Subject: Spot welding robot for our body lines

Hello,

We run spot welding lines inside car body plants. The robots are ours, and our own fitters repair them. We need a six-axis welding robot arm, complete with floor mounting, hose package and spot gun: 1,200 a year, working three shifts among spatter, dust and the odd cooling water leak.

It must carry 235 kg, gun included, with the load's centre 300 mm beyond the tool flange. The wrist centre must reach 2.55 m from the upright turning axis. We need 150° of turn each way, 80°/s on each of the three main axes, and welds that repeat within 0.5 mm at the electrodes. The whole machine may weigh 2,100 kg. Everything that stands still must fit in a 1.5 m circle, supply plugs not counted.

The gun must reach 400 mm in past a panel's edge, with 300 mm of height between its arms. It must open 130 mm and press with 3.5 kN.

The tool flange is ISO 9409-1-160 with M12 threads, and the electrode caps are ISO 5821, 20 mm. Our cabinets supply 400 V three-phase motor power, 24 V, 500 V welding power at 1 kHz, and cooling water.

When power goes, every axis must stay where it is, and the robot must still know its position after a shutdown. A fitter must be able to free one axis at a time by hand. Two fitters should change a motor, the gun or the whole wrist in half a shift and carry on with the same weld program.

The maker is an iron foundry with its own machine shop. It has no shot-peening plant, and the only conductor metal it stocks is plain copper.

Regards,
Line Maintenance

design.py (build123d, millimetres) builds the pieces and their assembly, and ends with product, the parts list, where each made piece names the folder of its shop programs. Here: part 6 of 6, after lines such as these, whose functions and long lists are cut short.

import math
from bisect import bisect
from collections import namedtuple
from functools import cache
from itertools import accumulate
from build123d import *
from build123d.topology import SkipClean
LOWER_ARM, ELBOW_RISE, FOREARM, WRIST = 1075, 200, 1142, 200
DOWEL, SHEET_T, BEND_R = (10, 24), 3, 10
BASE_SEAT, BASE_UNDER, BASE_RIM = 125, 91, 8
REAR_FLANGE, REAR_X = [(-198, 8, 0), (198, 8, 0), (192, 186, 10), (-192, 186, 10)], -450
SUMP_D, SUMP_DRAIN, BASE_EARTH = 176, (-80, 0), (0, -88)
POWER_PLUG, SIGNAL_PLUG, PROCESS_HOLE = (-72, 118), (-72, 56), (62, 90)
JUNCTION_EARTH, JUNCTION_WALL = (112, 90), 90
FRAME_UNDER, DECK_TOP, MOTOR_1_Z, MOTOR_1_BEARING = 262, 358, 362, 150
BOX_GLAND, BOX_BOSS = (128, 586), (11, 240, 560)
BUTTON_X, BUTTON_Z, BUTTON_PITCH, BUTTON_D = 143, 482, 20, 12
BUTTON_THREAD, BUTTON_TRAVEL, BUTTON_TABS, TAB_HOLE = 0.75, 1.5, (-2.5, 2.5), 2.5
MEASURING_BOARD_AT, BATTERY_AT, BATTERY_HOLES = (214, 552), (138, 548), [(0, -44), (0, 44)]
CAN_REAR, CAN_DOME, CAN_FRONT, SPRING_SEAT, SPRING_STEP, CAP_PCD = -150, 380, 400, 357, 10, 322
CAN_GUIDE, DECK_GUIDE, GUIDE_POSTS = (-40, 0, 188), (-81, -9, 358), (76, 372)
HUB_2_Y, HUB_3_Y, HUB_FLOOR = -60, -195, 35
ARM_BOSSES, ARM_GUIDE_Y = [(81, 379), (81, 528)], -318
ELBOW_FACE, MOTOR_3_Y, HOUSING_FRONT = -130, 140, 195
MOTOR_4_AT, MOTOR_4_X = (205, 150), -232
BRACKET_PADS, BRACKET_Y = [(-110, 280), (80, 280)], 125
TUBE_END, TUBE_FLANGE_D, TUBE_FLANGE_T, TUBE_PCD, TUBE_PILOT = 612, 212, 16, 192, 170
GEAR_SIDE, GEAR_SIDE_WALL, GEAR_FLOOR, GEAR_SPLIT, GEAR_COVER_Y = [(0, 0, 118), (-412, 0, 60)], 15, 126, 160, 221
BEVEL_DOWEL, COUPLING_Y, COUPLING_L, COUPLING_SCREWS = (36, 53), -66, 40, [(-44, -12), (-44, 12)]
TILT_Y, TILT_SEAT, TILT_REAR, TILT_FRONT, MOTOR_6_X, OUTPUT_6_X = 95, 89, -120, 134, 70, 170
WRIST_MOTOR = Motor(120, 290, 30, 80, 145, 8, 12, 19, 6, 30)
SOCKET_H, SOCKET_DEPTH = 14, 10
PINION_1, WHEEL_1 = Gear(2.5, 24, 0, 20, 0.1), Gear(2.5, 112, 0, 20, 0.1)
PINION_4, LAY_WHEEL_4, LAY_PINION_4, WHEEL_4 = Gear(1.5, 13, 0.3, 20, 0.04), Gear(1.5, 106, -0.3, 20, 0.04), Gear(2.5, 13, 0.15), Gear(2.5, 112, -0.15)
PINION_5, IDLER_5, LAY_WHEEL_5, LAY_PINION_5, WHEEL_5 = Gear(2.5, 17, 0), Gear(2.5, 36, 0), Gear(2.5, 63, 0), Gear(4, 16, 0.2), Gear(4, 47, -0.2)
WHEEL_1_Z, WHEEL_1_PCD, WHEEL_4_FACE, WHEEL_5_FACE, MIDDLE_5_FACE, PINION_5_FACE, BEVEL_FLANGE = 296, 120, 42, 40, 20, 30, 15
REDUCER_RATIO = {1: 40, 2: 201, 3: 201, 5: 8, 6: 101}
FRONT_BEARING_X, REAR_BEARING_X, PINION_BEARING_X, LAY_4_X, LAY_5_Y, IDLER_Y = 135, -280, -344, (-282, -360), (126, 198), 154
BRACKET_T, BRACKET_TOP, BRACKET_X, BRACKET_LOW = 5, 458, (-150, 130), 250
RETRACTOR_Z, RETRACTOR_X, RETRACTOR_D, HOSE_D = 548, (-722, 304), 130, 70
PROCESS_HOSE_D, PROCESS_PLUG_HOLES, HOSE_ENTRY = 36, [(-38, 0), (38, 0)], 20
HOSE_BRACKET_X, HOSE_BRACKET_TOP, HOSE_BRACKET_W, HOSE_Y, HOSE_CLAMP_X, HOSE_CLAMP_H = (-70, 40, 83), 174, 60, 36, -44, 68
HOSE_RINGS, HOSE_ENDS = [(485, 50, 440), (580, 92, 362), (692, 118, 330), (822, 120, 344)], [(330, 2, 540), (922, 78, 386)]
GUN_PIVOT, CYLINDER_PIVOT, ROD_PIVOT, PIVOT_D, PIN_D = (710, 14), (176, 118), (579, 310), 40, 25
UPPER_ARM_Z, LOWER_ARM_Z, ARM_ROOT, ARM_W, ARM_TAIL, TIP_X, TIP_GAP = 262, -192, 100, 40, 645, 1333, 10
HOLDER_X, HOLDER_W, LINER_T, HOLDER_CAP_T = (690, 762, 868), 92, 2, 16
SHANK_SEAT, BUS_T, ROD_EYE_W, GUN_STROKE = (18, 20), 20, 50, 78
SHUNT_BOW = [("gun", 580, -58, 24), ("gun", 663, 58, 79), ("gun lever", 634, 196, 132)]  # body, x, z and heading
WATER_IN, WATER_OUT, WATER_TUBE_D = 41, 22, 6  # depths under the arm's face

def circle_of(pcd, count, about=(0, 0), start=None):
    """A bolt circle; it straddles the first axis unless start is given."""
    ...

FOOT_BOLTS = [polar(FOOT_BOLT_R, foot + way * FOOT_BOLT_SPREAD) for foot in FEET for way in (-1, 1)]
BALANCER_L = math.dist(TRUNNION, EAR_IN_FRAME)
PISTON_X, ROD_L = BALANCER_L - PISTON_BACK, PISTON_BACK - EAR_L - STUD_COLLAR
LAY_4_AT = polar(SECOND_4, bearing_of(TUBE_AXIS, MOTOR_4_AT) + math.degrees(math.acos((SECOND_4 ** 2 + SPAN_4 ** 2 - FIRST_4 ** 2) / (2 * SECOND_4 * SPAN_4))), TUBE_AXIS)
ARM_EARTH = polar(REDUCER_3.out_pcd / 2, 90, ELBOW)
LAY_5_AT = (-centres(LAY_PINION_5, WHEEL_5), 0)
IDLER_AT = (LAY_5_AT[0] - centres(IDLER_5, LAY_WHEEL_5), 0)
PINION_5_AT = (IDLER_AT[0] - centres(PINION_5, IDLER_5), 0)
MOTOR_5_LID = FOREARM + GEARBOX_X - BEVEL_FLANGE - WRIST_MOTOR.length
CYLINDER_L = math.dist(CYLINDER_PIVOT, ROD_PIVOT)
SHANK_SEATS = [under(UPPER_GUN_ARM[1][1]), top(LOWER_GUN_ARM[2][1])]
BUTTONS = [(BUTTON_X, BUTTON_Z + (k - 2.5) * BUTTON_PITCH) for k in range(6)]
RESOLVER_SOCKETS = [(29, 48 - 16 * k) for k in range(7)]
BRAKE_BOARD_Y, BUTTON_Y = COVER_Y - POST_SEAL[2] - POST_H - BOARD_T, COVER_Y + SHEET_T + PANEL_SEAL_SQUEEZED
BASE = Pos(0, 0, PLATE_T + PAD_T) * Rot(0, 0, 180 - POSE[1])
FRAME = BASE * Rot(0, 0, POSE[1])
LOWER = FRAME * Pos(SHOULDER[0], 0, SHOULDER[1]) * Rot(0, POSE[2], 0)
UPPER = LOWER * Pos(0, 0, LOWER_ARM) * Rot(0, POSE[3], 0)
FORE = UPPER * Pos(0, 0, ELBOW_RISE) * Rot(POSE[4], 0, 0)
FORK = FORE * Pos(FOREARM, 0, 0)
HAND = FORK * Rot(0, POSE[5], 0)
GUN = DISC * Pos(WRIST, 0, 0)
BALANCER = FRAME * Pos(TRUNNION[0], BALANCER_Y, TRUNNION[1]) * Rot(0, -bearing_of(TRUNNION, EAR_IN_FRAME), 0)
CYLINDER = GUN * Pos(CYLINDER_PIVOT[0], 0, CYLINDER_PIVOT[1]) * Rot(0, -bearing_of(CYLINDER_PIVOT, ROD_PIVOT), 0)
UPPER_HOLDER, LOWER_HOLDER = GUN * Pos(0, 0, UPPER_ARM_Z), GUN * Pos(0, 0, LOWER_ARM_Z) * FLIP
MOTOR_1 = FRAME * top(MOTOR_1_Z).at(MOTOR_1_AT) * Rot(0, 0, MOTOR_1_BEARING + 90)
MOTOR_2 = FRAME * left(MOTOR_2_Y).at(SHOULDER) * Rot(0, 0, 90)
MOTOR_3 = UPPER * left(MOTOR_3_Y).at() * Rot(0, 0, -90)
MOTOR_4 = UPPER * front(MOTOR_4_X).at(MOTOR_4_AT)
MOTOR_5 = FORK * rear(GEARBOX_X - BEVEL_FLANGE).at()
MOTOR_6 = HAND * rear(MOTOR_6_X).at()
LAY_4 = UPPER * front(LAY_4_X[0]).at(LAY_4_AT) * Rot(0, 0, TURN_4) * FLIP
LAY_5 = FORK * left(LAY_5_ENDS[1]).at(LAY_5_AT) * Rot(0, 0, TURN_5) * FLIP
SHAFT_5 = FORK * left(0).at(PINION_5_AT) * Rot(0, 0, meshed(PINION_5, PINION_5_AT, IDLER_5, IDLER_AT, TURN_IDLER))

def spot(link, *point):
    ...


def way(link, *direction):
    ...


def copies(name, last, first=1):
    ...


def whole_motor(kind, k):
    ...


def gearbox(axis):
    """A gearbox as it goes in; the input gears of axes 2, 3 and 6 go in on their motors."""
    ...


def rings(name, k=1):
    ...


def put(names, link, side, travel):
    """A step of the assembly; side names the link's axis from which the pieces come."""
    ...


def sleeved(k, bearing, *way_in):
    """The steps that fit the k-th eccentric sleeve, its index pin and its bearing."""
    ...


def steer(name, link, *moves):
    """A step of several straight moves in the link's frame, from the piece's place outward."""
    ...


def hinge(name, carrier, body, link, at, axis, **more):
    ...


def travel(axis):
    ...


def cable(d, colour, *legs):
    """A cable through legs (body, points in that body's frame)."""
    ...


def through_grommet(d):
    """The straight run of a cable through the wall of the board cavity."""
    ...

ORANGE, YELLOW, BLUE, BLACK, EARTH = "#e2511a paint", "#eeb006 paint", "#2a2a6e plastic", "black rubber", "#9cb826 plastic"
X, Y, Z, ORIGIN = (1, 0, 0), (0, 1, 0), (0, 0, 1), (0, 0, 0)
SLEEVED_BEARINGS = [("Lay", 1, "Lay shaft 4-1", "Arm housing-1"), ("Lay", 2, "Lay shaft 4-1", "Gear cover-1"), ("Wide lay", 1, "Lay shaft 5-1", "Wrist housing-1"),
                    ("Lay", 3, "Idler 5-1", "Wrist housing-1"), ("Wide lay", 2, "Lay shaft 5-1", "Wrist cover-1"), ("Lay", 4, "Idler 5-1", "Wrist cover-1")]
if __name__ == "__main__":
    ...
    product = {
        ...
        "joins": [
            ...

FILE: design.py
            ["Lay wheel 4-1", "Lay shaft 4-1", "press"], ["Wheel 4-1", "Forearm-1", "press"], ["Pinion bearing outer ring-1", "Gear cover-1", "press"],
            *[join for k, (bearing, n, shaft, casting) in enumerate(SLEEVED_BEARINGS, 1) for join in (
                [f"Eccentric sleeve-{k}", casting, "press"], [f"Index pin-{k}", casting, "press"],
                [f"{bearing} bearing outer ring-{n}", f"Eccentric sleeve-{k}", "press"], [f"{bearing} bearing inner ring-{n}", shaft, "press"])],
            ["Cover dowel-1", "Arm housing-1", "press"], ["Cover dowel-2", "Arm housing-1", "press"],
            ["Front bearing outer ring-1", "Arm housing-1", "press"], ["Front bearing inner ring-1", "Forearm-1", "press"],
            ["Rear bearing outer ring-1", "Arm housing-1", "press"], ["Front seal-1", "Arm housing-1", "press"], ["Rear seal-1", "Gear cover-1", "press"],
            ["Pinion seal-1", "Wrist housing-1", "press"], ["Lay wheel 5-1", "Lay shaft 5-1", "press"], ["Lay bearing outer ring-5", "Wrist cover-1", "press"],
            ["Lay bearing inner ring-5", "Pinion 5-1", "press"], ["Cover dowel-3", "Wrist housing-1", "press"], ["Cover dowel-4", "Wrist housing-1", "press"],
            ["Tilt bearing outer ring-1", "Wrist housing-1", "press"], ["Tilt bearing inner ring-1", "Wheel 5-1", "press"],
            ["Tilt seal-1", "Wrist housing-1", "press"], ["Tilt bearing outer ring-2", "Wrist housing-1", "press"],
            ["Tilt bearing inner ring-2", "Support trunnion-1", "press"], ["Tilt seal-2", "Wrist housing-1", "press"], ["Gearbox 5 dowel-1", "Wrist housing-1", "press"],
            ["Dowel-4", "Wrist housing-1", "press"], ["Flange dowel-1", "Turning disc-1", "press"], ["Water tube-1", "Upper gun arm-1", "press"],
            ["Electrode shank-1", "Upper gun arm-1", "press"], ["Electrode cap-1", "Electrode shank-1", "press"], ["Upper gun arm-1", "Arm liner-1", "glue"],
            ["Water tube-2", "Lower gun arm-1", "press"], ["Electrode shank-2", "Lower gun arm-1", "press"], ["Electrode cap-2", "Electrode shank-2", "press"],
            ["Lower gun arm-1", "Arm liner-2", "glue"], ["Pivot bush-1", "Gun lever-1", "press"], ["Pivot bush-2", "Gun lever-2", "press"],
            ["Guide pin-1", "Floor pad-1", "press"], ["Guide pin-2", "Floor pad-3", "press"], ["Box grommet-1", "Frame-1", "press"],
            *[[pin, "Tilt housing-1", "press"] for pin in copies("Tilt dowel", 4)], *[[pin, "Gun adapter-1", "press"] for pin in copies("Flange dowel", 3, 2)],
            *[[pin, piece, "press"] for k, piece in enumerate(("Gun plate-1", "Gun plate-2", "Arm holder-2", "Gun block-1", "Arm holder-1"), 1) for pin in copies("Gun dowel", 4 * k, 4 * k - 3)],
        ],
        # The ranges are the bare robot's. With this dress pack the controller keeps axis 3 above -120 degrees, where the retractor nears the frame,
        # axis 5 above -95, where the hose clamp nears the wrist, and axes 4 and 6 to what the hose can wind
        # The gun's range ends just before the caps meet; the cylinder's last 7 mm shut them and take up the arms' flex under 4 kN
        "joints": [
            hinge("axis 1", "base", "frame", BASE, ORIGIN, Z, range=travel(1)),
            hinge("axis 2", "frame", "lower arm", LOWER, ORIGIN, Y, range=travel(2)),
            hinge("axis 3", "lower arm", "arm housing", UPPER, (0, ELBOW_FACE, 0), Y, range=travel(3)),
            hinge("axis 4", "arm housing", "forearm", FORE, ORIGIN, X, range=travel(4)),
            hinge("axis 5", "forearm", "tilt housing", FORK, ORIGIN, Y, range=travel(5)),
            hinge("axis 6", "tilt housing", "gun", HAND, (OUTPUT_6_X, 0, 0), X, range=travel(6)),
            hinge("centre gear 1", "frame", "centre gear 1", FRAME, (0, 0, WHEEL_1_Z), Z),
            hinge("rotor 1", "frame", "rotor 1", MOTOR_1, ORIGIN, Z),
            hinge("rotor 2", "frame", "rotor 2", MOTOR_2, ORIGIN, Z),
            hinge("rotor 3", "arm housing", "rotor 3", MOTOR_3, ORIGIN, Z),
            hinge("lay shaft 4", "arm housing", "lay shaft 4", UPPER, (LAY_4_X[0], *LAY_4_AT), X),
            hinge("rotor 4", "arm housing", "rotor 4", MOTOR_4, ORIGIN, Z),
            hinge("lay shaft 5", "forearm", "lay shaft 5", FORK, (LAY_5_AT[0], GEAR_SPLIT, 0), Y),
            hinge("idler 5", "forearm", "idler 5", FORK, (IDLER_AT[0], GEAR_SPLIT, 0), Y),
            hinge("pinion 5", "forearm", "pinion 5", FORK, (PINION_5_AT[0], GEAR_SPLIT, 0), Y),
            hinge("rotor 5", "forearm", "rotor 5", MOTOR_5, ORIGIN, Z),
            hinge("rotor 6", "tilt housing", "rotor 6", MOTOR_6, ORIGIN, Z),
            hinge("balancer swing", "frame", "balancer", BALANCER, ORIGIN, Y),
            {"name": "balancer stroke", "type": "slide", "on": "balancer", "moves": "piston", "at": spot(BALANCER, CAN_FRONT, 0, 0), "axis": way(BALANCER, *X)},
            hinge("gun cylinder", "gun", "gun cylinder", CYLINDER, ORIGIN, Y),
            {"name": "gun stroke", "type": "slide", "on": "gun cylinder", "moves": "gun rod", "at": spot(CYLINDER, CYLINDER_L / 2, 0, 0), "axis": way(CYLINDER, *X), "range": [-GUN_STROKE, 5]},
            hinge("gun jaw", "gun", "gun lever", GUN, (GUN_PIVOT[0], 0, GUN_PIVOT[1]), Y),
            *[{"name": f"release button {k}", "type": "slide", "on": "frame", "moves": f"release button {k}", "at": spot(FRAME, x, BUTTON_Y, z), "axis": way(FRAME, 0, -1, 0),
               "range": [0, BUTTON_TRAVEL]} for k, (x, z) in enumerate(BUTTONS, 1)],
        ],
        "loops": [
            {"between": ["piston", "lower arm"], "at": spot(BALANCER, BALANCER_L, 0, 0), "axis": way(BALANCER, *Y)},
            {"between": ["gun rod", "gun lever"], "at": spot(CYLINDER, CYLINDER_L, 0, 0), "axis": way(GUN, *Y)},
        ],
        "couples": [
            {"follows": "centre gear 1", "drive": "axis 1", "ratio": REDUCER_RATIO[1], "between": ["Gearbox 1 input-1", "Gearbox 1 output-1"], "unit": True},
            {"follows": "rotor 1", "drive": "centre gear 1", "ratio": -WHEEL_1.teeth / PINION_1.teeth, "between": ["Pinion 1-1", "Wheel 1-1"]},
            *[{"follows": f"rotor {k}", "drive": f"axis {k}", "ratio": sense * REDUCER_RATIO[k], "between": [f"Gearbox {k} input-1", f"Gearbox {k} output-1"], "unit": True}
              for k, sense in ((2, 1), (3, -1), (6, 1))],
            {"follows": "lay shaft 4", "drive": "axis 4", "ratio": -WHEEL_4.teeth / LAY_PINION_4.teeth, "between": ["Lay shaft 4-1", "Wheel 4-1"]},
            {"follows": "rotor 4", "drive": "lay shaft 4", "ratio": -LAY_WHEEL_4.teeth / PINION_4.teeth, "between": ["Pinion 4-1", "Lay wheel 4-1"]},
            {"follows": "lay shaft 5", "drive": "axis 5", "ratio": -WHEEL_5.teeth / LAY_PINION_5.teeth, "between": ["Lay shaft 5-1", "Wheel 5-1"]},
            {"follows": "idler 5", "drive": "lay shaft 5", "ratio": -LAY_WHEEL_5.teeth / IDLER_5.teeth, "between": ["Idler 5-1", "Lay wheel 5-1"]},
            {"follows": "pinion 5", "drive": "idler 5", "ratio": -IDLER_5.teeth / PINION_5.teeth, "between": ["Pinion 5-1", "Idler 5-1"]},
            {"follows": "rotor 5", "drive": "pinion 5", "ratio": REDUCER_RATIO[5], "between": ["Gearbox 5 input-1", "Gearbox 5 output-1"], "unit": True},
        ],
        # Rated: the motor's torque through its gearing less losses, or the gearbox's rating if that is lower.
        # The balancer takes 3,100 N m off axis 2 at 30 degrees and 8,800 at 85; with 235 kg on the flange the drive then holds 5,100 at most.
        "drives": [
            {"joint": "axis 1", "by": ["Main motor stator-1", "Main motor rotor-1"], "rated": 4400, "peak": 10600, "speed": 100, "brake": True},
            {"joint": "axis 2", "by": ["Main motor stator-2", "Main motor rotor-2"], "rated": 5100, "peak": 13600, "speed": 90, "brake": True},
            {"joint": "axis 3", "by": ["Main motor stator-3", "Main motor rotor-3"], "rated": 4900, "peak": 12200, "speed": 90, "brake": True},
            {"joint": "axis 4", "by": ["Wrist motor stator-1", "Wrist motor rotor-1"], "rated": 1410, "peak": 2800, "speed": 170, "brake": True},
            {"joint": "axis 5", "by": ["Wrist motor stator-2", "Wrist motor rotor-2"], "rated": 1600, "peak": 2800, "speed": 120, "brake": True},
            {"joint": "axis 6", "by": ["Disc motor stator-1", "Disc motor rotor-1"], "rated": 680, "peak": 1500, "speed": 190, "brake": True},
            {"joint": "gun stroke", "by": ["Gun cylinder-1", "Gun rod-1"], "rated": 8000, "peak": 12000, "speed": 200, "brake": True},
        ],
        # The payload includes the gun, which weighs 135 kg.
        "tools": [{"on": "Turning disc-1", "at": spot(GUN, *ORIGIN), "payload_kg": 235}],
        "springs": [{"copy": name, "from": ["piston", spot(BALANCER, PISTON_X - step, 0, 0)], "to": ["balancer", spot(BALANCER, SPRING_SEAT - step, 0, 0)]}
                    for name, step in (("Outer spring-1", SPRING_STEP), ("Middle spring-1", 0), ("Inner spring-1", 0))],
        # Supply rails, all from cabinets of their own, which hold their fuses:
        #   motor power, three-phase 0 to 400 V from six drives: 38 A peak for each of axes 1 to 3, 24 A for 4 and 5, 12 A for 6, and 14 A at most in steady work
        #   (power socket, two 16 A contacts a phase for axes 1 to 5, 4 and 2.5 mm2 cores)
        #   brake supply, 24 V 5 A, switched by the two-channel stop circuit together with the motor contactors, and an unswitched 24 V for release by hand (power socket), backed up by the release battery
        #   measuring supply, 24 V 0.3 A, with the serial link (signal socket); a 3.6 V battery keeps the turn counts
        #   welding power, 500 V 1 kHz 250 A in pulses, the gun's servo drive, 400 V 10 A peak, 24 V 2 A for valves, and cooling water (junction box)
        # Motors 1 to 6: phases and thermistor by the power harness and its branches; each brake from its own output of the brake board, each resolver to its own input of
        # the measuring board, by the board loom that joins the branches. Gun cylinder, transformer and valves: by the process hose, the panel and the corrugated hose.
        # The branches are break-outs of one loom, not splices; each ends in a keyed plug in its motor's socket. The wrist unplugs under the forearm's hatch.
        # Earth: base, junction box and lower arm have a lead and a screw of their own; each other link is earthed by its motor's cable, and the gun by the welding cable.
        "cables": [
            cable(20, BLACK, ("base", (REAR_X - SHEET_T, *POWER_PLUG), (-410, -70, 114), (-290, -34, 62), (-170, -22, 30), (-85, -20, 28), (-22, -20, 56), (2, -20, 120), (4, -20, 330)), ("frame", (0, -20, 440))),
            cable(5, EARTH, ("base", (REAR_X - SHEET_T, POWER_PLUG[0] - 30, POWER_PLUG[1]), (-400, -100, 112), (-290, -92, 78), (-170, -84, 66), (-90, -86, 66), (-44, BASE_EARTH[1], 84), (-18, BASE_EARTH[1], BASE_UNDER - 3))),
            cable(5, EARTH, ("base", (REAR_X + 3, JUNCTION_EARTH[0], JUNCTION_EARTH[1] + 18), (-436, 110, 126), (-400, 104, 124), (-290, 92, 78), (-170, 84, 66), (-90, 86, 66), (-44, -BASE_EARTH[1], 84),
                             (-18, -BASE_EARTH[1], BASE_UNDER - 3))),
            cable(5, EARTH, ("lower arm", (0, HUB_3_Y - HUB_FLOOR - 3, ARM_EARTH[1] - 18), (0, -236, 1125), (0, -256, 1070), (0, -274, 1015))),
            # The drain hose of gearbox 1 is plugged, and is pulled out at the connector plate
            cable(10, "grey plastic", ("base", (SUMP_DRAIN[0] - 24, 0, BASE_UNDER - 12), (-200, 0, 76), (-290, -2, 56), (-370, -4, 33), (-435, -6, 29))),
            cable(12, BLACK, ("base", (REAR_X - SHEET_T, *SIGNAL_PLUG), (-410, -72, 56), (-290, -66, 56), (-160, -48, 52), (-72, -20, 56), (-34, -8, 78), (-26, -6, 130), (-26, -6, 330)),
                  ("frame", (-14, -8, 410), (18, 60, 462), *through_grommet(12), (34, 226, 472), (70, 238, 474), (150, 232, 484), (190, 216, 492))),
            cable(14, BLACK, ("frame", (0, -20, 440), (30, 20, 486), (37, 90, 476), *through_grommet(14), (50, 238, 468), (80, 256, 464))),
            cable(6, BLACK, ("frame", (80, 256, 464), (98, 276, 446), (104, 299, 438), (122, 303, 437))),
            cable(10, BLACK, ("frame", (80, 256, 464), (140, 262, 474), (200, 262, 482))),
            *[cable(3, "#c4202c plastic", ("frame", (200, 262, 482), (204, 284, z), (188, 302, z), (BUTTON_X + 26, 302, z))) for _, z in BUTTONS],
            *[cable(5, "grey plastic", ("frame", (200, 262, 482), (238, 254, z), (249, 236, z), (249, 218, z))) for z in (MEASURING_BOARD_AT[1] - y for _, y in RESOLVER_SOCKETS[:6])],
            # The resolver of the gun's cylinder is the seventh: its thin cable leaves by the cover's gland and joins the process hose
            cable(6, BLACK, ("frame", (249, 218, 600), (246, 244, 600), (200, 266, 594), (140, 276, 588), *[(BOX_GLAND[0], y, BOX_GLAND[1]) for y in (300, 312, 336, 342)], (127, 362, 560),
                             (122, 354, 500), (98, 340, 416), (8, 302, 370), (-92, 256, 418), (-86, 226, 500), (-48, 196, 556), (-12, 110, 590), (24, -10, 610), (36, -42, 628))),
            cable(4, "#c4202c plastic", ("frame", (146, 234, 570), (156, 246, 582), (170, 238, 596), (176, 216, 602))),
            cable(4, "#c4202c plastic", ("frame", (124, 252, 424), (110, 262, 424), (99, 278, 423), (104, 299, 422), (122, 302, 422))),
            cable(14, BLACK, ("frame", (0, -20, 440), (14, -12, 530), (10, -6, 595), (-24, 14, 627), (-52, 30, 629), (-69, 40, 629))),
            cable(12, BLACK, ("frame", (0, -20, 440), (2, 50, 540), (6, 130, 640), (56, 205, 722), (96, 244, 748), (160, 276, 764), (184, 340, 774), (168, 420, 780), (178, 462, 780),
                              (210, 472, 780), (230, 472, 780))),
            cable(24, BLACK, ("frame", (0, -20, 440), (70, -100, 470), (200, -280, 470), (310, -410, 620)),
                  ("lower arm", (0, -392, -46), (0, -324, 0), (0, -274, 60), (0, -268, 125), (0, -268, 200), (-16, -198, 455), (-22, -202, 700), (0, -266, 860), (0, -268, 950), (0, -274, 1015))),
            cable(24, BLACK, ("lower arm", (0, -274, 1015), (0, -324, LOWER_ARM)),
                  ("arm housing", (60, -382, 42), (160, -350, 112), (196, -250, 142), (182, -165, 240), (166, -80, 335), (160, 40, 345), (158, 130, 288), (157, 190, 240))),
            cable(14, BLACK, ("arm housing", (157, 190, 240), (196, 270, 140), (196, 360, 50), (160, 402, 6), (112, 407, 0), (90, 407, 0))),
            cable(12, BLACK, ("arm housing", (157, 190, 240), (140, 208, 184), (110, 206, 155), (82, *MOTOR_4_AT), (MOTOR_4_X + WRIST_MOTOR.length + SOCKET_H - SOCKET_DEPTH, *MOTOR_4_AT))),
            cable(13, BLACK, ("arm housing", (157, 190, 240), (140, 310, 160), (116, 430, 80), (50, 452, 24), (-50, 452, 4), (-125, 410, 0), (-185, 285, -2), (-232, 247, -2), (-258, 247, -2), (-286, 247, -2), (-315, 247, -2),
                              (-400, 240, -12), (-456, 166, 70), (-462, 60, 170), (-400, 8, 200)), ("forearm", (-300, 8, 0), (200, 6, 0), (350, 0, 0), (MOTOR_5_LID - SOCKET_H + SOCKET_DEPTH, 0, 0))),
            cable(11, BLACK, ("arm housing", (157, 190, 240), (128, 305, 160), (106, 428, 88), (44, 442, 34), (-50, 442, 16), (-112, 412, 10), (-172, 268, 0), (-228, 225, -2), (-258, 225, -2), (-286, 225, -2), (-315, 225, -2),
                              (-385, 208, 16), (-432, 140, 88), (-442, 40, 170), (-395, -8, 198)),
                  ("forearm", (-300, -8, 0), (200, -12, 0), (300, -60, 0), (340, COUPLING_Y, 0), (MOTOR_5_LID - COUPLING_L + SOCKET_DEPTH, COUPLING_Y, 0))),
            cable(11, BLACK, ("forearm", (MOTOR_5_LID - SOCKET_DEPTH, COUPLING_Y, 0), (420, COUPLING_Y, 0), (480, -68, 0), (660, -69, 0), (720, -72, 0), (800, -70, 0), (848, -88, 0),
                              (866, -124, 0), (910, -146, 0), (1070, -152, 0), (1124, -146, 0), (FOREARM, -110, 0)),
                  ("tilt housing", (-6, -72, 0), (-40, -52, 0), (-100, -52, 4), (-130, -49, 14), (-139, -32, 26), (-138, -14, 28), (-138, 0, 28))),
            cable(PROCESS_HOSE_D, BLACK, ("base", (REAR_X - SHEET_T - JUNCTION_WALL, *PROCESS_HOLE), (REAR_X - 20, *PROCESS_HOLE), (REAR_X, *PROCESS_HOLE), (-400, 58, 86), (-280, 36, 58), (-170, 20, 32), (-90, 16, 32), (-16, 16, 66), (12, 16, 140), (10, 14, 330)),
                  ("frame", (4, -14, 480), (40, -50, 600), (6, -22, 694), (*DECK_GUIDE[:2], DECK_TOP + GUIDE_POSTS[1]), (-170, -20, 794), (-300, -40, 826), (-470, -120, 850)), ("balancer", (-40, 0, 264), (0, -170, 220)),
                  ("frame", (-150, -500, 760), (200, -470, 590), (480, -420, 650)), ("lower arm", (130, -398, 220), *[(x, ARM_GUIDE_Y - GUIDE_POSTS[0], z) for x, z in ARM_BOSSES], (50, -396, 700), (-30, -404, 920)),
                  ("arm housing", (-20, -440, 60), (120, -350, 250), (180, -170, 390), (166, 30, 414), (166, BRACKET_Y, 414), (166, BRACKET_Y + BRACKET_T + HOSE_ENTRY, 414))),
            # From the plug's housing, water goes on to the manifold, and 24 V and the fieldbus to the signal box
            *[cable(12, BLACK, ("arm housing", (116, 141, z), (103, 141, z), (90, 141, z))) for z in (400, 422)],
            cable(8, BLACK, ("arm housing", (140, 141, 381), (138, 141, 330), (110, 146, 288), (76, 150, 280), (54, 150, 280))),
            cable(18, "#c4202c plastic", ("arm housing", (112, 190, 450), (100, 186, 520), (50, 160, 566), (-60, 100, 584), (-190, 40, 574), (-270, 26, 566))),
            cable(18, "#1d4f96 plastic", ("arm housing", (72, 182, 448), (56, 176, 500), (0, 146, 536), (-90, 90, 550), (-200, 34, 550), (-270, 26, 546))),
            cable(18, "#1d4f96 plastic", ("arm housing", (40, 182, 448), (24, 174, 486), (-24, 140, 514), (-100, 86, 528), (-200, 34, 530), (-270, 24, 526))),
            cable(18, BLACK, ("arm housing", (8, 182, 448), (-8, 168, 478), (-56, 124, 496), (-130, 64, 508), (-210, 18, 512), (-288, 4, 502))),
            cable(14, BLACK, ("arm housing", (54, 150, 312), (130, 164, 322), (240, 170, 338), (330, 168, 346), (384, 158, 372), (362, 144, 410))),
            cable(HOSE_D, BLACK, ("arm housing", (-288, -14, RETRACTOR_Z), (60, -10, RETRACTOR_Z), (250, 0, RETRACTOR_Z), HOSE_ENDS[0], *HOSE_RINGS[:2]),
                  ("forearm", *[(x, y, z - ELBOW_RISE) for x, y, z in HOSE_RINGS[2:] + HOSE_ENDS[1:]]),
                  ("gun", (HOSE_CLAMP_X + 30, HOSE_Y, HOSE_BRACKET_TOP + HOSE_CLAMP_H))),
            cable(22, BLACK, ("gun", (-30, 26, 240), (50, 0, 226), (150, -50, 190), (260, -50, 140), (300, -44, 60))),
            cable(12, BLACK, ("gun", (-30, 30, 232), (40, 20, 222), (90, 4, 180), (112, 0, 130))),
            # Cooling water, in on the left and out on the right: upper arm, transformer and lower arm side by side
            *[cable(10, colour, ("gun", (-30, HOSE_Y + 10 * k, 256), (70, 20 + 30 * k, 232), (190, 52 * k, 186), (380, 52 * k, 150), (520, 48 * k, 190)),
                    ("gun lever", (590, 42 * k, 256), (618, 20 * k, z - 4), (ARM_TAIL - 5, 15 * k, z)))
              for k, z, colour in ((1, SHANK_SEATS[0].level + WATER_IN, "#14284a plastic"), (-1, SHANK_SEATS[0].level + WATER_OUT, "#1d4f96 plastic"))],
            *[cable(10, "#14284a plastic", ("gun", (380, 52 * k, 150), (412, 46 * k, 112), (420, 36 * k, 60))) for k in (1, -1)],
            *[cable(10, colour, ("gun", (-30, HOSE_Y + 14 * k, 244), (70, 20 + 36 * k, 200), (110, 56 * k, 90), (130, 50 * k, -60), (150 + 25 * k, 46 * k, -170), (230, 46 * k, -250), (400, 50 * k, -247), (548, 54 * k, -212),
                                 (600, 44 * k, -194), (622, 22 * k, z - 8), (ARM_TAIL - 5, 15 * k, z)))
              for k, z, colour in ((1, SHANK_SEATS[1].level - WATER_IN, "#7a2018 plastic"), (-1, SHANK_SEATS[1].level - WATER_OUT, BLACK))],
            # These four are copper pipes 8 x 1, soldered into the arms' grooves and cross holes
            *[cable(8, "copper", (body, *[(x, 15 * k, seat.sunk(depth).level) for x in (ARM_TAIL - 5, HOLDER_X[2], TIP_X)]))
              for body, seat in zip(("gun lever", "gun"), SHANK_SEATS) for k, depth in ((1, WATER_IN), (-1, WATER_OUT))],
            {"d": 28, "finish": "copper", "through": [[body, spot(GUN, x, 0, z), way(GUN * Rot(0, -heading, 0), *X)] for body, x, z, heading in SHUNT_BOW]},
        ],
        "order": [
            {"put": ["Floor plate-1"]},
            put(copies("Floor pad", 4), BASE, "+z", 100),
            put(copies("Anchor", 8), BASE, "+z", 120),
            put(copies("Anchor washer", 8), BASE, "+z", 80),
            put(copies("Anchor nut", 8), BASE, "+z", 80),
            put(copies("Guide pin", 2), BASE, "+z", 80),
            {"group": "gearbox 1", "steps": [{"put": gearbox(1)}, put("Dowel-1", BASE, "-z", 40), put("Wheel 1-1", BASE, "+z", 60), put(copies("Wheel screw", 8), BASE, "+z", 50)]},
            {"group": "turntable", "steps": [
                {"put": ["Frame-1"]},
                put("Tube seal-1", BASE, "-z", 120),
                put("@gearbox 1", BASE, "-z", 250),
                put(copies("Frame screw", 12), BASE, "-z", 160),
                put("Stop pin-1", BASE, "-z", 220),
                put("Set screw-1", FRAME, "+x", 60),
                put("Base-1", BASE, "-z", 300),
                put(copies("Base screw", 12), BASE, "-z", 170),
                put("Tube O-ring-1", BASE, "-z", 120),
                put("Cable tube-1", BASE, "-z", 400),
                put(copies("Tube screw", 4), BASE, "-z", 120),
                put(["Drain elbow-1", "Earth terminal-1", "Earth terminal-3"], BASE, "-z", 120),
                put(["Earth screw-1", "Earth screw-3"], BASE, "-z", 120),
                put("Bottom plate-1", BASE, "-z", 40),
                put(copies("Cover screw", 4), BASE, "-z", 40)]},
            put("@turntable", BASE, "+z", 200),
            *[steer(f"{name}-{k}", BASE, (0, 0, 100), (*at, 0)) for name in ("Foot washer", "Foot bolt") for k, at in enumerate(FOOT_BOLTS, 1)],
            {"group": "connectors", "steps": [
                {"put": ["Connector plate-1"]},
                put(["Power socket-1", "Signal socket-1", "Junction box-1"], BASE, "-x", 60),
                put(copies("Power socket screw", 4) + copies("Signal socket screw", 4), BASE, "-x", 60),
                put(copies("Power socket nut", 4) + copies("Signal socket nut", 4) + copies("Cover screw", 8, 5) + ["Earth terminal-4"], BASE, "+x", 40),
                put("Earth screw-4", BASE, "+x", 40)]},
            put("@connectors", BASE, "-x", 200),
            put(copies("Cover screw", 12, 9), BASE, "-x", 260),
            {"group": "drive 1", "steps": [{"put": whole_motor("Main", 1)}, put("Pinion 1-1", BASE, "-z", 80), put("Pinion washer-1", BASE, "-z", 30), put("Pinion screw-1", BASE, "-z", 40)]},
            put("@drive 1", BASE, "+z", 750),
            put(copies("Motor screw", 4), BASE, "+z", 330),
            put(gearbox(2), FRAME, "-y", 300),
            put(copies("Gearbox 2 screw", 16), FRAME, "-y", 150),
            put("Dowel-2", FRAME, "-y", 40),
            put("Lower arm-1", FRAME, "-y", 450),
            put(copies("Hub screw", 12), FRAME, "-y", 320),
            put(copies("Damper", 4), FRAME, "+y", 45),
            put(copies("Damper screw", 4), FRAME, "+y", 60),
            {"group": "drive 2", "steps": [{"put": whole_motor("Main", 2)}, put("Gearbox 2 input-1", FRAME, "-y", 70), put("Input 2 screw-1", FRAME, "-y", 130)]},
            put("@drive 2", FRAME, "+y", 320),
            put(copies("Motor screw", 8, 5), FRAME, "+y", 330),
            {"group": "piston", "steps": [{"put": ["Piston rod-1"]}, put("Piston-1", BALANCER, "-x", 60)]},
            {"group": "cap", "steps": [{"put": ["Balancer cap-1"]}, put("Guide rod-1", BALANCER, "+x", 60), put("Guide bush-1", BALANCER, "+x", 50)]},
            {"group": "ear", "steps": [{"put": ["Ear-1"]}, put(rings("Ear"), BALANCER, "+y", 60), put("Ear spacer-1", BALANCER, "+y", 30)]},
            {"group": "balancer", "steps": [
                {"put": ["Balancer housing-1"]},
                put("Guide ring-1", BALANCER, "+x", 60),
                put("Trunnion bush-1", BALANCER, "+y", 40),
                put("Trunnion bush-2", BALANCER, "-y", 40),
                put(["Outer spring-1", "Middle spring-1", "Inner spring-1"], BALANCER, "-x", 500),
                put("@piston", BALANCER, "-x", 620),
                put("Ear stud-1", BALANCER, "+x", 60),
                put("@ear", BALANCER, "+x", 60),
                put("@cap", BALANCER, "-x", 360),
                put(copies("Cap screw", 8), BALANCER, "-x", 70)]},
            steer("@balancer", BALANCER, (-130, 0, 0), (-660, 0, 230)),  # closed under a press, it goes in with the arm upright and its jacking screws in
            put("Trunnion pin-1", FRAME, "+y", 100),
            put("Trunnion pin-2", FRAME, "-y", 100),
            put(copies("Pin screw", 4), FRAME, "+y", 40),
            put(copies("Pin screw", 8, 5), FRAME, "-y", 40),
            put("Ear shaft-1", FRAME, "-y", 160),
            put("Set screw-2", LOWER, "-x", 40),
            put("Box grommet-1", FRAME, "-y", 50),
            put(copies("Standoff", 4) + ["Battery-1", "Release battery-1"], FRAME, "+y", 140),
            put("Measuring board-1", FRAME, "+y", 130),
            put(copies("Board screw", 6) + copies("Board screw", 12, 11), FRAME, "+y", 140),
            {"group": "board cover", "steps": [
                {"put": ["Board cover-1"]},
                put(copies("Panel seal", 7), FRAME, "+y", 20),
                put(copies("Release button", 6) + copies("Button plunger", 6) + ["Cable gland-1"], FRAME, "+y", 40),
                put(copies("Button nut", 6) + ["Gland nut-1"], FRAME, "-y", 30),
                put("Button guard-1", FRAME, "+y", 20),
                put(copies("Post seal", 4), FRAME, "-y", 20),
                put(copies("Spacer post", 4), FRAME, "-y", 20),
                put(copies("Guard screw", 4), FRAME, "+y", 30),
                put("Brake board-1", FRAME, "-y", 30),
                put(copies("Board screw", 10, 7), FRAME, "-y", 20)]},
            put("Board gasket-1", FRAME, "+y", 220),
            put("@board cover", FRAME, "+y", 220),
            put(copies("Cover screw", 18, 13), FRAME, "+y", 40),
            {"group": "lay shaft 4", "steps": [{"put": ["Lay shaft 4-1"]}, put("Lay key 4-1", LAY_4, "+x", 30), put("Lay wheel 4-1", LAY_4, "-z", 60)]},
            {"group": "forearm", "steps": [{"put": ["Forearm-1"]}, put("Front seal-1", UPPER, "-x", 600), put(rings("Front"), UPPER, "-x", 600)]},
            {"group": "gear cover", "steps": [{"put": ["Gear cover-1"]}, put(["Rear seal-1", *rings("Pinion")], UPPER, "+x", 50), *sleeved(2, rings("Lay", 2), UPPER, "+x", 50)]},
            {"group": "drive 4", "steps": [{"put": whole_motor("Wrist", 1)}, put("Pinion 4-1", UPPER, "-x", 50), put("Input 4 screw-1", UPPER, "-x", 120)]},
            {"group": "upper arm", "steps": [
                {"put": ["Arm housing-1"]},
                put(copies("Clamp hole plug", 4), UPPER, "+x", 40),
                put(copies("Oil plug", 6, 5), UPPER, "+y", 40),
                put("Oil plug-7", UPPER, "+z", 40),
                put("Oil plug-8", UPPER, "-z", 40),
                put("@forearm", UPPER, "+x", 650),
                put(rings("Rear"), UPPER, "-x", 150),
                *sleeved(1, rings("Lay", 1), UPPER, "-x", 120),
                put("@lay shaft 4", UPPER, "-x", 140),
                steer("Wheel key-1", UPPER, (0, 0, 20), (-120, 0, 0)),
                put("Wheel 4-1", UPPER, "-x", 130),
                put("Lock nut-1", UPPER, "-x", 70),
                put(copies("Cover dowel", 2), UPPER, "-x", 60),
                put("@gear cover", UPPER, "-x", 80),
                put(copies("Case screw", 9), UPPER, "-x", 70),
                put(gearbox(3), UPPER, "-y", 320),
                put(copies("Gearbox 3 screw", 16), UPPER, "-y", 100),
                put("Dowel-3", UPPER, "-y", 40),
                put("@drive 4", UPPER, "+x", 560),
                put(copies("Motor 4 screw", 4), UPPER, "+x", 330)]},
            put("@upper arm", UPPER, "+y", 200),
            put(copies("Hub screw", 24, 13), UPPER, "-y", 180),

            {"group": "drive 3", "steps": [{"put": whole_motor("Main", 3)}, put("Gearbox 3 input-1", UPPER, "-y", 70), put("Input 3 screw-1", UPPER, "-y", 220)]},
            put("@drive 3", UPPER, "+y", 440),
            put(copies("Motor screw", 12, 9), UPPER, "+y", 330),
            put("Earth terminal-2", UPPER, "-y", 120),
            put("Earth screw-2", UPPER, "-y", 120),
            put(copies("Hub cover", 2), UPPER, "-y", 30),
            put(copies("Hub grommet", 2), UPPER, "-y", 30),
            put(copies("Cover screw", 26, 19), UPPER, "-y", 30),
            {"group": "drive 6", "steps": [{"put": whole_motor("Disc", 1)}, put("Gearbox 6 input-1", HAND, "+x", 40), put("Input 6 screw-1", HAND, "+x", 60)]},
            {"group": "tilt housing", "steps": [
                {"put": ["Tilt housing-1"]},
                put(gearbox(6), HAND, "+x", 100),
                put(copies("Gearbox 6 screw", 12), HAND, "+x", 70)]},
            {"group": "lay shaft 5", "steps": [{"put": ["Lay shaft 5-1"]}, put("Lay key 5-1", LAY_5, "+x", 30), put("Lay wheel 5-1", LAY_5, "-z", 50)]},
            {"group": "pinion 5", "steps": [{"put": ["Pinion 5-1"]}, put("Pinion key-1", SHAFT_5, "+x", 30)]},
            {"group": "wrist cover", "steps": [
                {"put": ["Wrist cover-1"]},
                *sleeved(5, rings("Wide lay", 2), FORK, "-y", 70),
                *sleeved(6, rings("Lay", 4), FORK, "-y", 70),
                put(rings("Lay", 5), FORK, "-y", 70)]},
            {"group": "wrist", "steps": [
                {"put": ["Wrist housing-1"]},
                put(copies("Clamp hole plug", 8, 5), FORK, "+y", 60),
                put("Gearbox 5 dowel-1", FORK, "-x", 120),
                put(gearbox(5), FORK, "-x", 300),
                put(whole_motor("Wrist", 2), FORK, "-x", 140),
                put(copies("Motor 5 screw", 4), FORK, "-x", 340),
                put("Wrist coupling-1", FORK, "-x", 30),
                put(copies("Coupling screw", 2), FORK, "-x", 60),
                put("@tilt housing", FORK, "+x", 320),
                put(["Tilt seal-1", "Pinion seal-1", *copies("Tilt dowel", 4)], FORK, "+y", 100),
                put("Tilt seal-2", FORK, "-y", 100),
                put(rings("Tilt", 1), FORK, "+y", 80),
                put(rings("Tilt", 2), FORK, "-y", 80),
                *sleeved(3, rings("Wide lay", 1), FORK, "+y", 70),
                *sleeved(4, rings("Lay", 3), FORK, "+y", 70),
                put("Wheel 5-1", FORK, "+y", 100),
                put("Tilt shim-1", FORK, "-y", 60),
                put("Support trunnion-1", FORK, "-y", 100),
                put(copies("Trunnion screw", 8), FORK, "+y", 110),
                put(copies("Trunnion screw", 16, 9), FORK, "-y", 110),
                put("@lay shaft 5", FORK, "+y", 100),
                put("Idler 5-1", FORK, "+y", 80),
                put("@pinion 5", FORK, "+y", 220),
                put(copies("Cover dowel", 4, 3), FORK, "+y", 50),
                put("@wrist cover", FORK, "+y", 80),
                put(copies("Lid screw", 15, 5), FORK, "+y", 80),
                put("@drive 6", HAND, "-x", 290),
                put(copies("Motor 6 screw", 4), HAND, "-x", 240),
                put("Motor cover-1", HAND, "-x", 50),
                put(copies("Lid screw", 4), HAND, "-x", 60),
                put("Support cover-1", FORK, "-y", 30),
                put(copies("Cover screw", 33, 27), FORK, "-y", 30),
                put("Dowel-4", FORK, "-x", 260)]},
            put("@wrist", FORK, "+x", 260),
            *[steer(f"Wrist screw-{k}", FORK, (-37, 0, 0), (0, 2 * y, 2 * z)) for k, (y, z) in enumerate(circle_of(TUBE_PCD, 12), 1)],
            put("Hatch cover-1", FORK, "+y", 30),
            put(copies("Hatch screw", 3), FORK, "+y", 30),
            put(copies("Oil plug", 3) + copies("Oil plug", 10, 9) + ["Oil plug-12"], FORK, "+y", 40),
            put("Oil plug-4", FRAME, "+z", 40),
            put("Drain plug-1", BASE, "+x", 40),
            put("Cable clip-1", UPPER, "-x", 160),
            put("Turning disc-1", GUN, "+x", 50),
            put(copies("Disc screw", 8) + ["Flange dowel-1", "Oil plug-11"], GUN, "+x", 70),
            {"group": "dress pack", "steps": [
                {"put": ["Dress bracket-1"]},
                put(["Valve block-1", "Process plug-1", "Water manifold-1", "Signal box-1"], UPPER, "+y", 40),
                put(copies("Cover screw", 41, 34), UPPER, "-y", 30),
                put(["Retractor-1", "Retractor spring-1"], UPPER, "+z", 60),
                put(copies("Dress screw", 4), UPPER, "-z", 40)]},
            put("@dress pack", UPPER, "+z", 250),
            put(copies("Saddle screw", 2), UPPER, "+y", 120),
            put(copies("Saddle screw", 4, 3), UPPER, "-y", 60),
            put("Short hose guide-1", BALANCER, "+z", 40),
            put(copies("Short hose guide", 3, 2), LOWER, "-y", 40),
            put("Tall hose guide-1", FRAME, "+z", 40),
            {"group": "hose bracket", "steps": [{"put": ["Hose bracket-1"]}, put("Hose clamp-1", GUN, "+z", 30), put(copies("Dress screw", 6, 5), GUN, "-z", 40)]},
            *[{"group": f"{name.lower()} jaw", "steps": [
                {"put": [f"{name} gun arm-1"]},
                put(f"Arm liner-{k}", holder, "-x", 250),
                put(f"Arm holder-{k}", holder, "-z", 150),
                put(f"Holder cap-{k}", holder, "+z", 50),
                put(copies("Gun screw", 6 * k, 6 * k - 5), holder, "+z", 60),
                put(f"Water tube-{k}", holder, "-z", 60),
                put(f"Electrode shank-{k}", holder, "-z", 220),
                put(f"Electrode cap-{k}", holder, "-z", 30)]} for k, name, holder in ((1, "Upper", UPPER_HOLDER), (2, "Lower", LOWER_HOLDER))],
            {"group": "levers", "steps": [
                {"put": ["@upper jaw"]},
                put("Shunt lug-2", GUN, "-z", 30),
                put("Bus screw-4", GUN, "-z", 60),
                put("Gun lever-1", GUN, "+y", 40),
                put("Gun lever-2", GUN, "-y", 40),
                put(copies("Gun screw", 42, 39) + copies("Gun dowel", 18, 17), GUN, "+y", 60),
                put(copies("Gun screw", 46, 43) + copies("Gun dowel", 20, 19), GUN, "-y", 60),
                put("Pivot bush-1", GUN, "-y", 40),
                put("Pivot bush-2", GUN, "+y", 40)]},
            {"group": "gun", "steps": [
                {"put": ["Gun block-1"]},
                put("Gun plate-2", GUN, "-y", 60),
                put(["Transformer-1", "Terminal-1", "Terminal-2"], GUN, "+y", 200),
                put(copies("Gun screw", 21, 13), GUN, "-y", 80),
                put("Bar shim-2", GUN, "-y", 30),
                put("Fixed bar-2", GUN, "-y", 40),
                put("@lower jaw", GUN, "+y", 250),
                put(copies("Bar screw", 4) + copies("Gun screw", 25, 22), GUN, "-y", 60),
                put("Bus bar-1", GUN, "+y", 150),
                put(copies("Bus screw", 2), GUN, "+z", 42),
                put("Shunt lug-1", GUN, "+y", 150),
                put("Bus screw-3", GUN, "+z", 42),
                put("Gun plate-1", GUN, "+y", 60),
                put(copies("Gun screw", 34, 26), GUN, "+y", 80),
                put("Bar shim-1", GUN, "+y", 30),
                put("Fixed bar-1", GUN, "+y", 40),
                put(copies("Bar screw", 8, 5) + copies("Gun screw", 38, 35), GUN, "+y", 60),
                put(copies("Gun dowel", 4) + copies("Gun dowel", 10, 9) + copies("Gun dowel", 14, 13), GUN, "+y", 80),
                put(copies("Gun dowel", 8, 5) + copies("Gun dowel", 12, 11) + copies("Gun dowel", 16, 15), GUN, "-y", 80),
                put(["Gun cylinder-1", "Gun rod-1"], GUN, "+z", 300),
                put("Cylinder pin-1", GUN, "+y", 220),
                {"put": ["@levers"], "from": way(GUN, 1, 0, 0.2), "travel": 900},
                put("Pivot shaft-1", GUN, "+y", 260),
                put(copies("Rod spacer", 2), GUN, "+z", 80),
                put("Rod pin-1", GUN, "+y", 260),
                put(["Pivot cap-1", "Pin washer-1", "Pin washer-3"], GUN, "+y", 30),
                put(["Pivot cap-2", "Pin washer-2", "Pin washer-4"], GUN, "-y", 30),
                put(["Pivot screw-1", "Pin screw-9", "Pin screw-11"], GUN, "+y", 50),
                put(["Pivot screw-2", "Pin screw-10", "Pin screw-12"], GUN, "-y", 50)]},
            put("Gun adapter-1", GUN, "+x", 50),
            put(copies("Adapter screw", 6) + copies("Flange dowel", 3, 2), GUN, "+x", 70),
            put("@gun", GUN, "+x", 50),
            put(copies("Block screw", 4), GUN, "+x", 60),
            put("@hose bracket", GUN, "+z", 60),
            put(copies("Bracket screw", 2), GUN, "+z", 40),
            *[put(f"Wear ring-{k}", UPPER, "+y", 500) for k in range(1, 5)],
        ],
        "show": [
            {"move": {"gun stroke": -60, "axis 2": -14, "axis 3": -22, "axis 5": 36}, "seconds": 1},
            {"move": {"axis 1": 40, "axis 2": 6, "axis 3": -34, "axis 4": 30, "axis 5": 28, "axis 6": -70}, "seconds": 1.4},
            {"move": {"gun stroke": 4.5}, "seconds": 0.5},
            {"move": {"gun stroke": -40}, "seconds": 0.4},
            {"move": {"axis 1": -20, "axis 2": 12, "axis 3": -20, "axis 4": -25, "axis 5": 12, "axis 6": 40}, "seconds": 1.4},
            {"move": {"gun stroke": 4.5}, "seconds": 0.4},
            {"move": {"gun stroke": -40}, "seconds": 0.3},
            {"move": {"axis 1": 0, "axis 2": 0, "axis 3": 0, "axis 4": 0, "axis 5": 0, "axis 6": 0, "gun stroke": 0}, "seconds": 1},
        ],
        # Wheel 5 and its housing are screwed together on a bench, their four dowel holes are finished through both, and they stay a marked pair.
        # The gun's dowel holes are finished through both pieces once these are screwed up, and the dowels are driven in last.
        "tolerances": {"together": [["Tilt housing", "Wheel 5"], ["Gun block", "Gun plate"], ["Gun plate", "Fixed bar"], ["Fixed bar", "Arm holder"], ["Gun lever", "Arm holder"]]},
        "stands": False,
        "mounted": ["Floor plate-1", *copies("Anchor", 8)],
        "spec": {"grams": 1850000, "mates": [["Turning disc-1", "PCD 160"]]},
    }
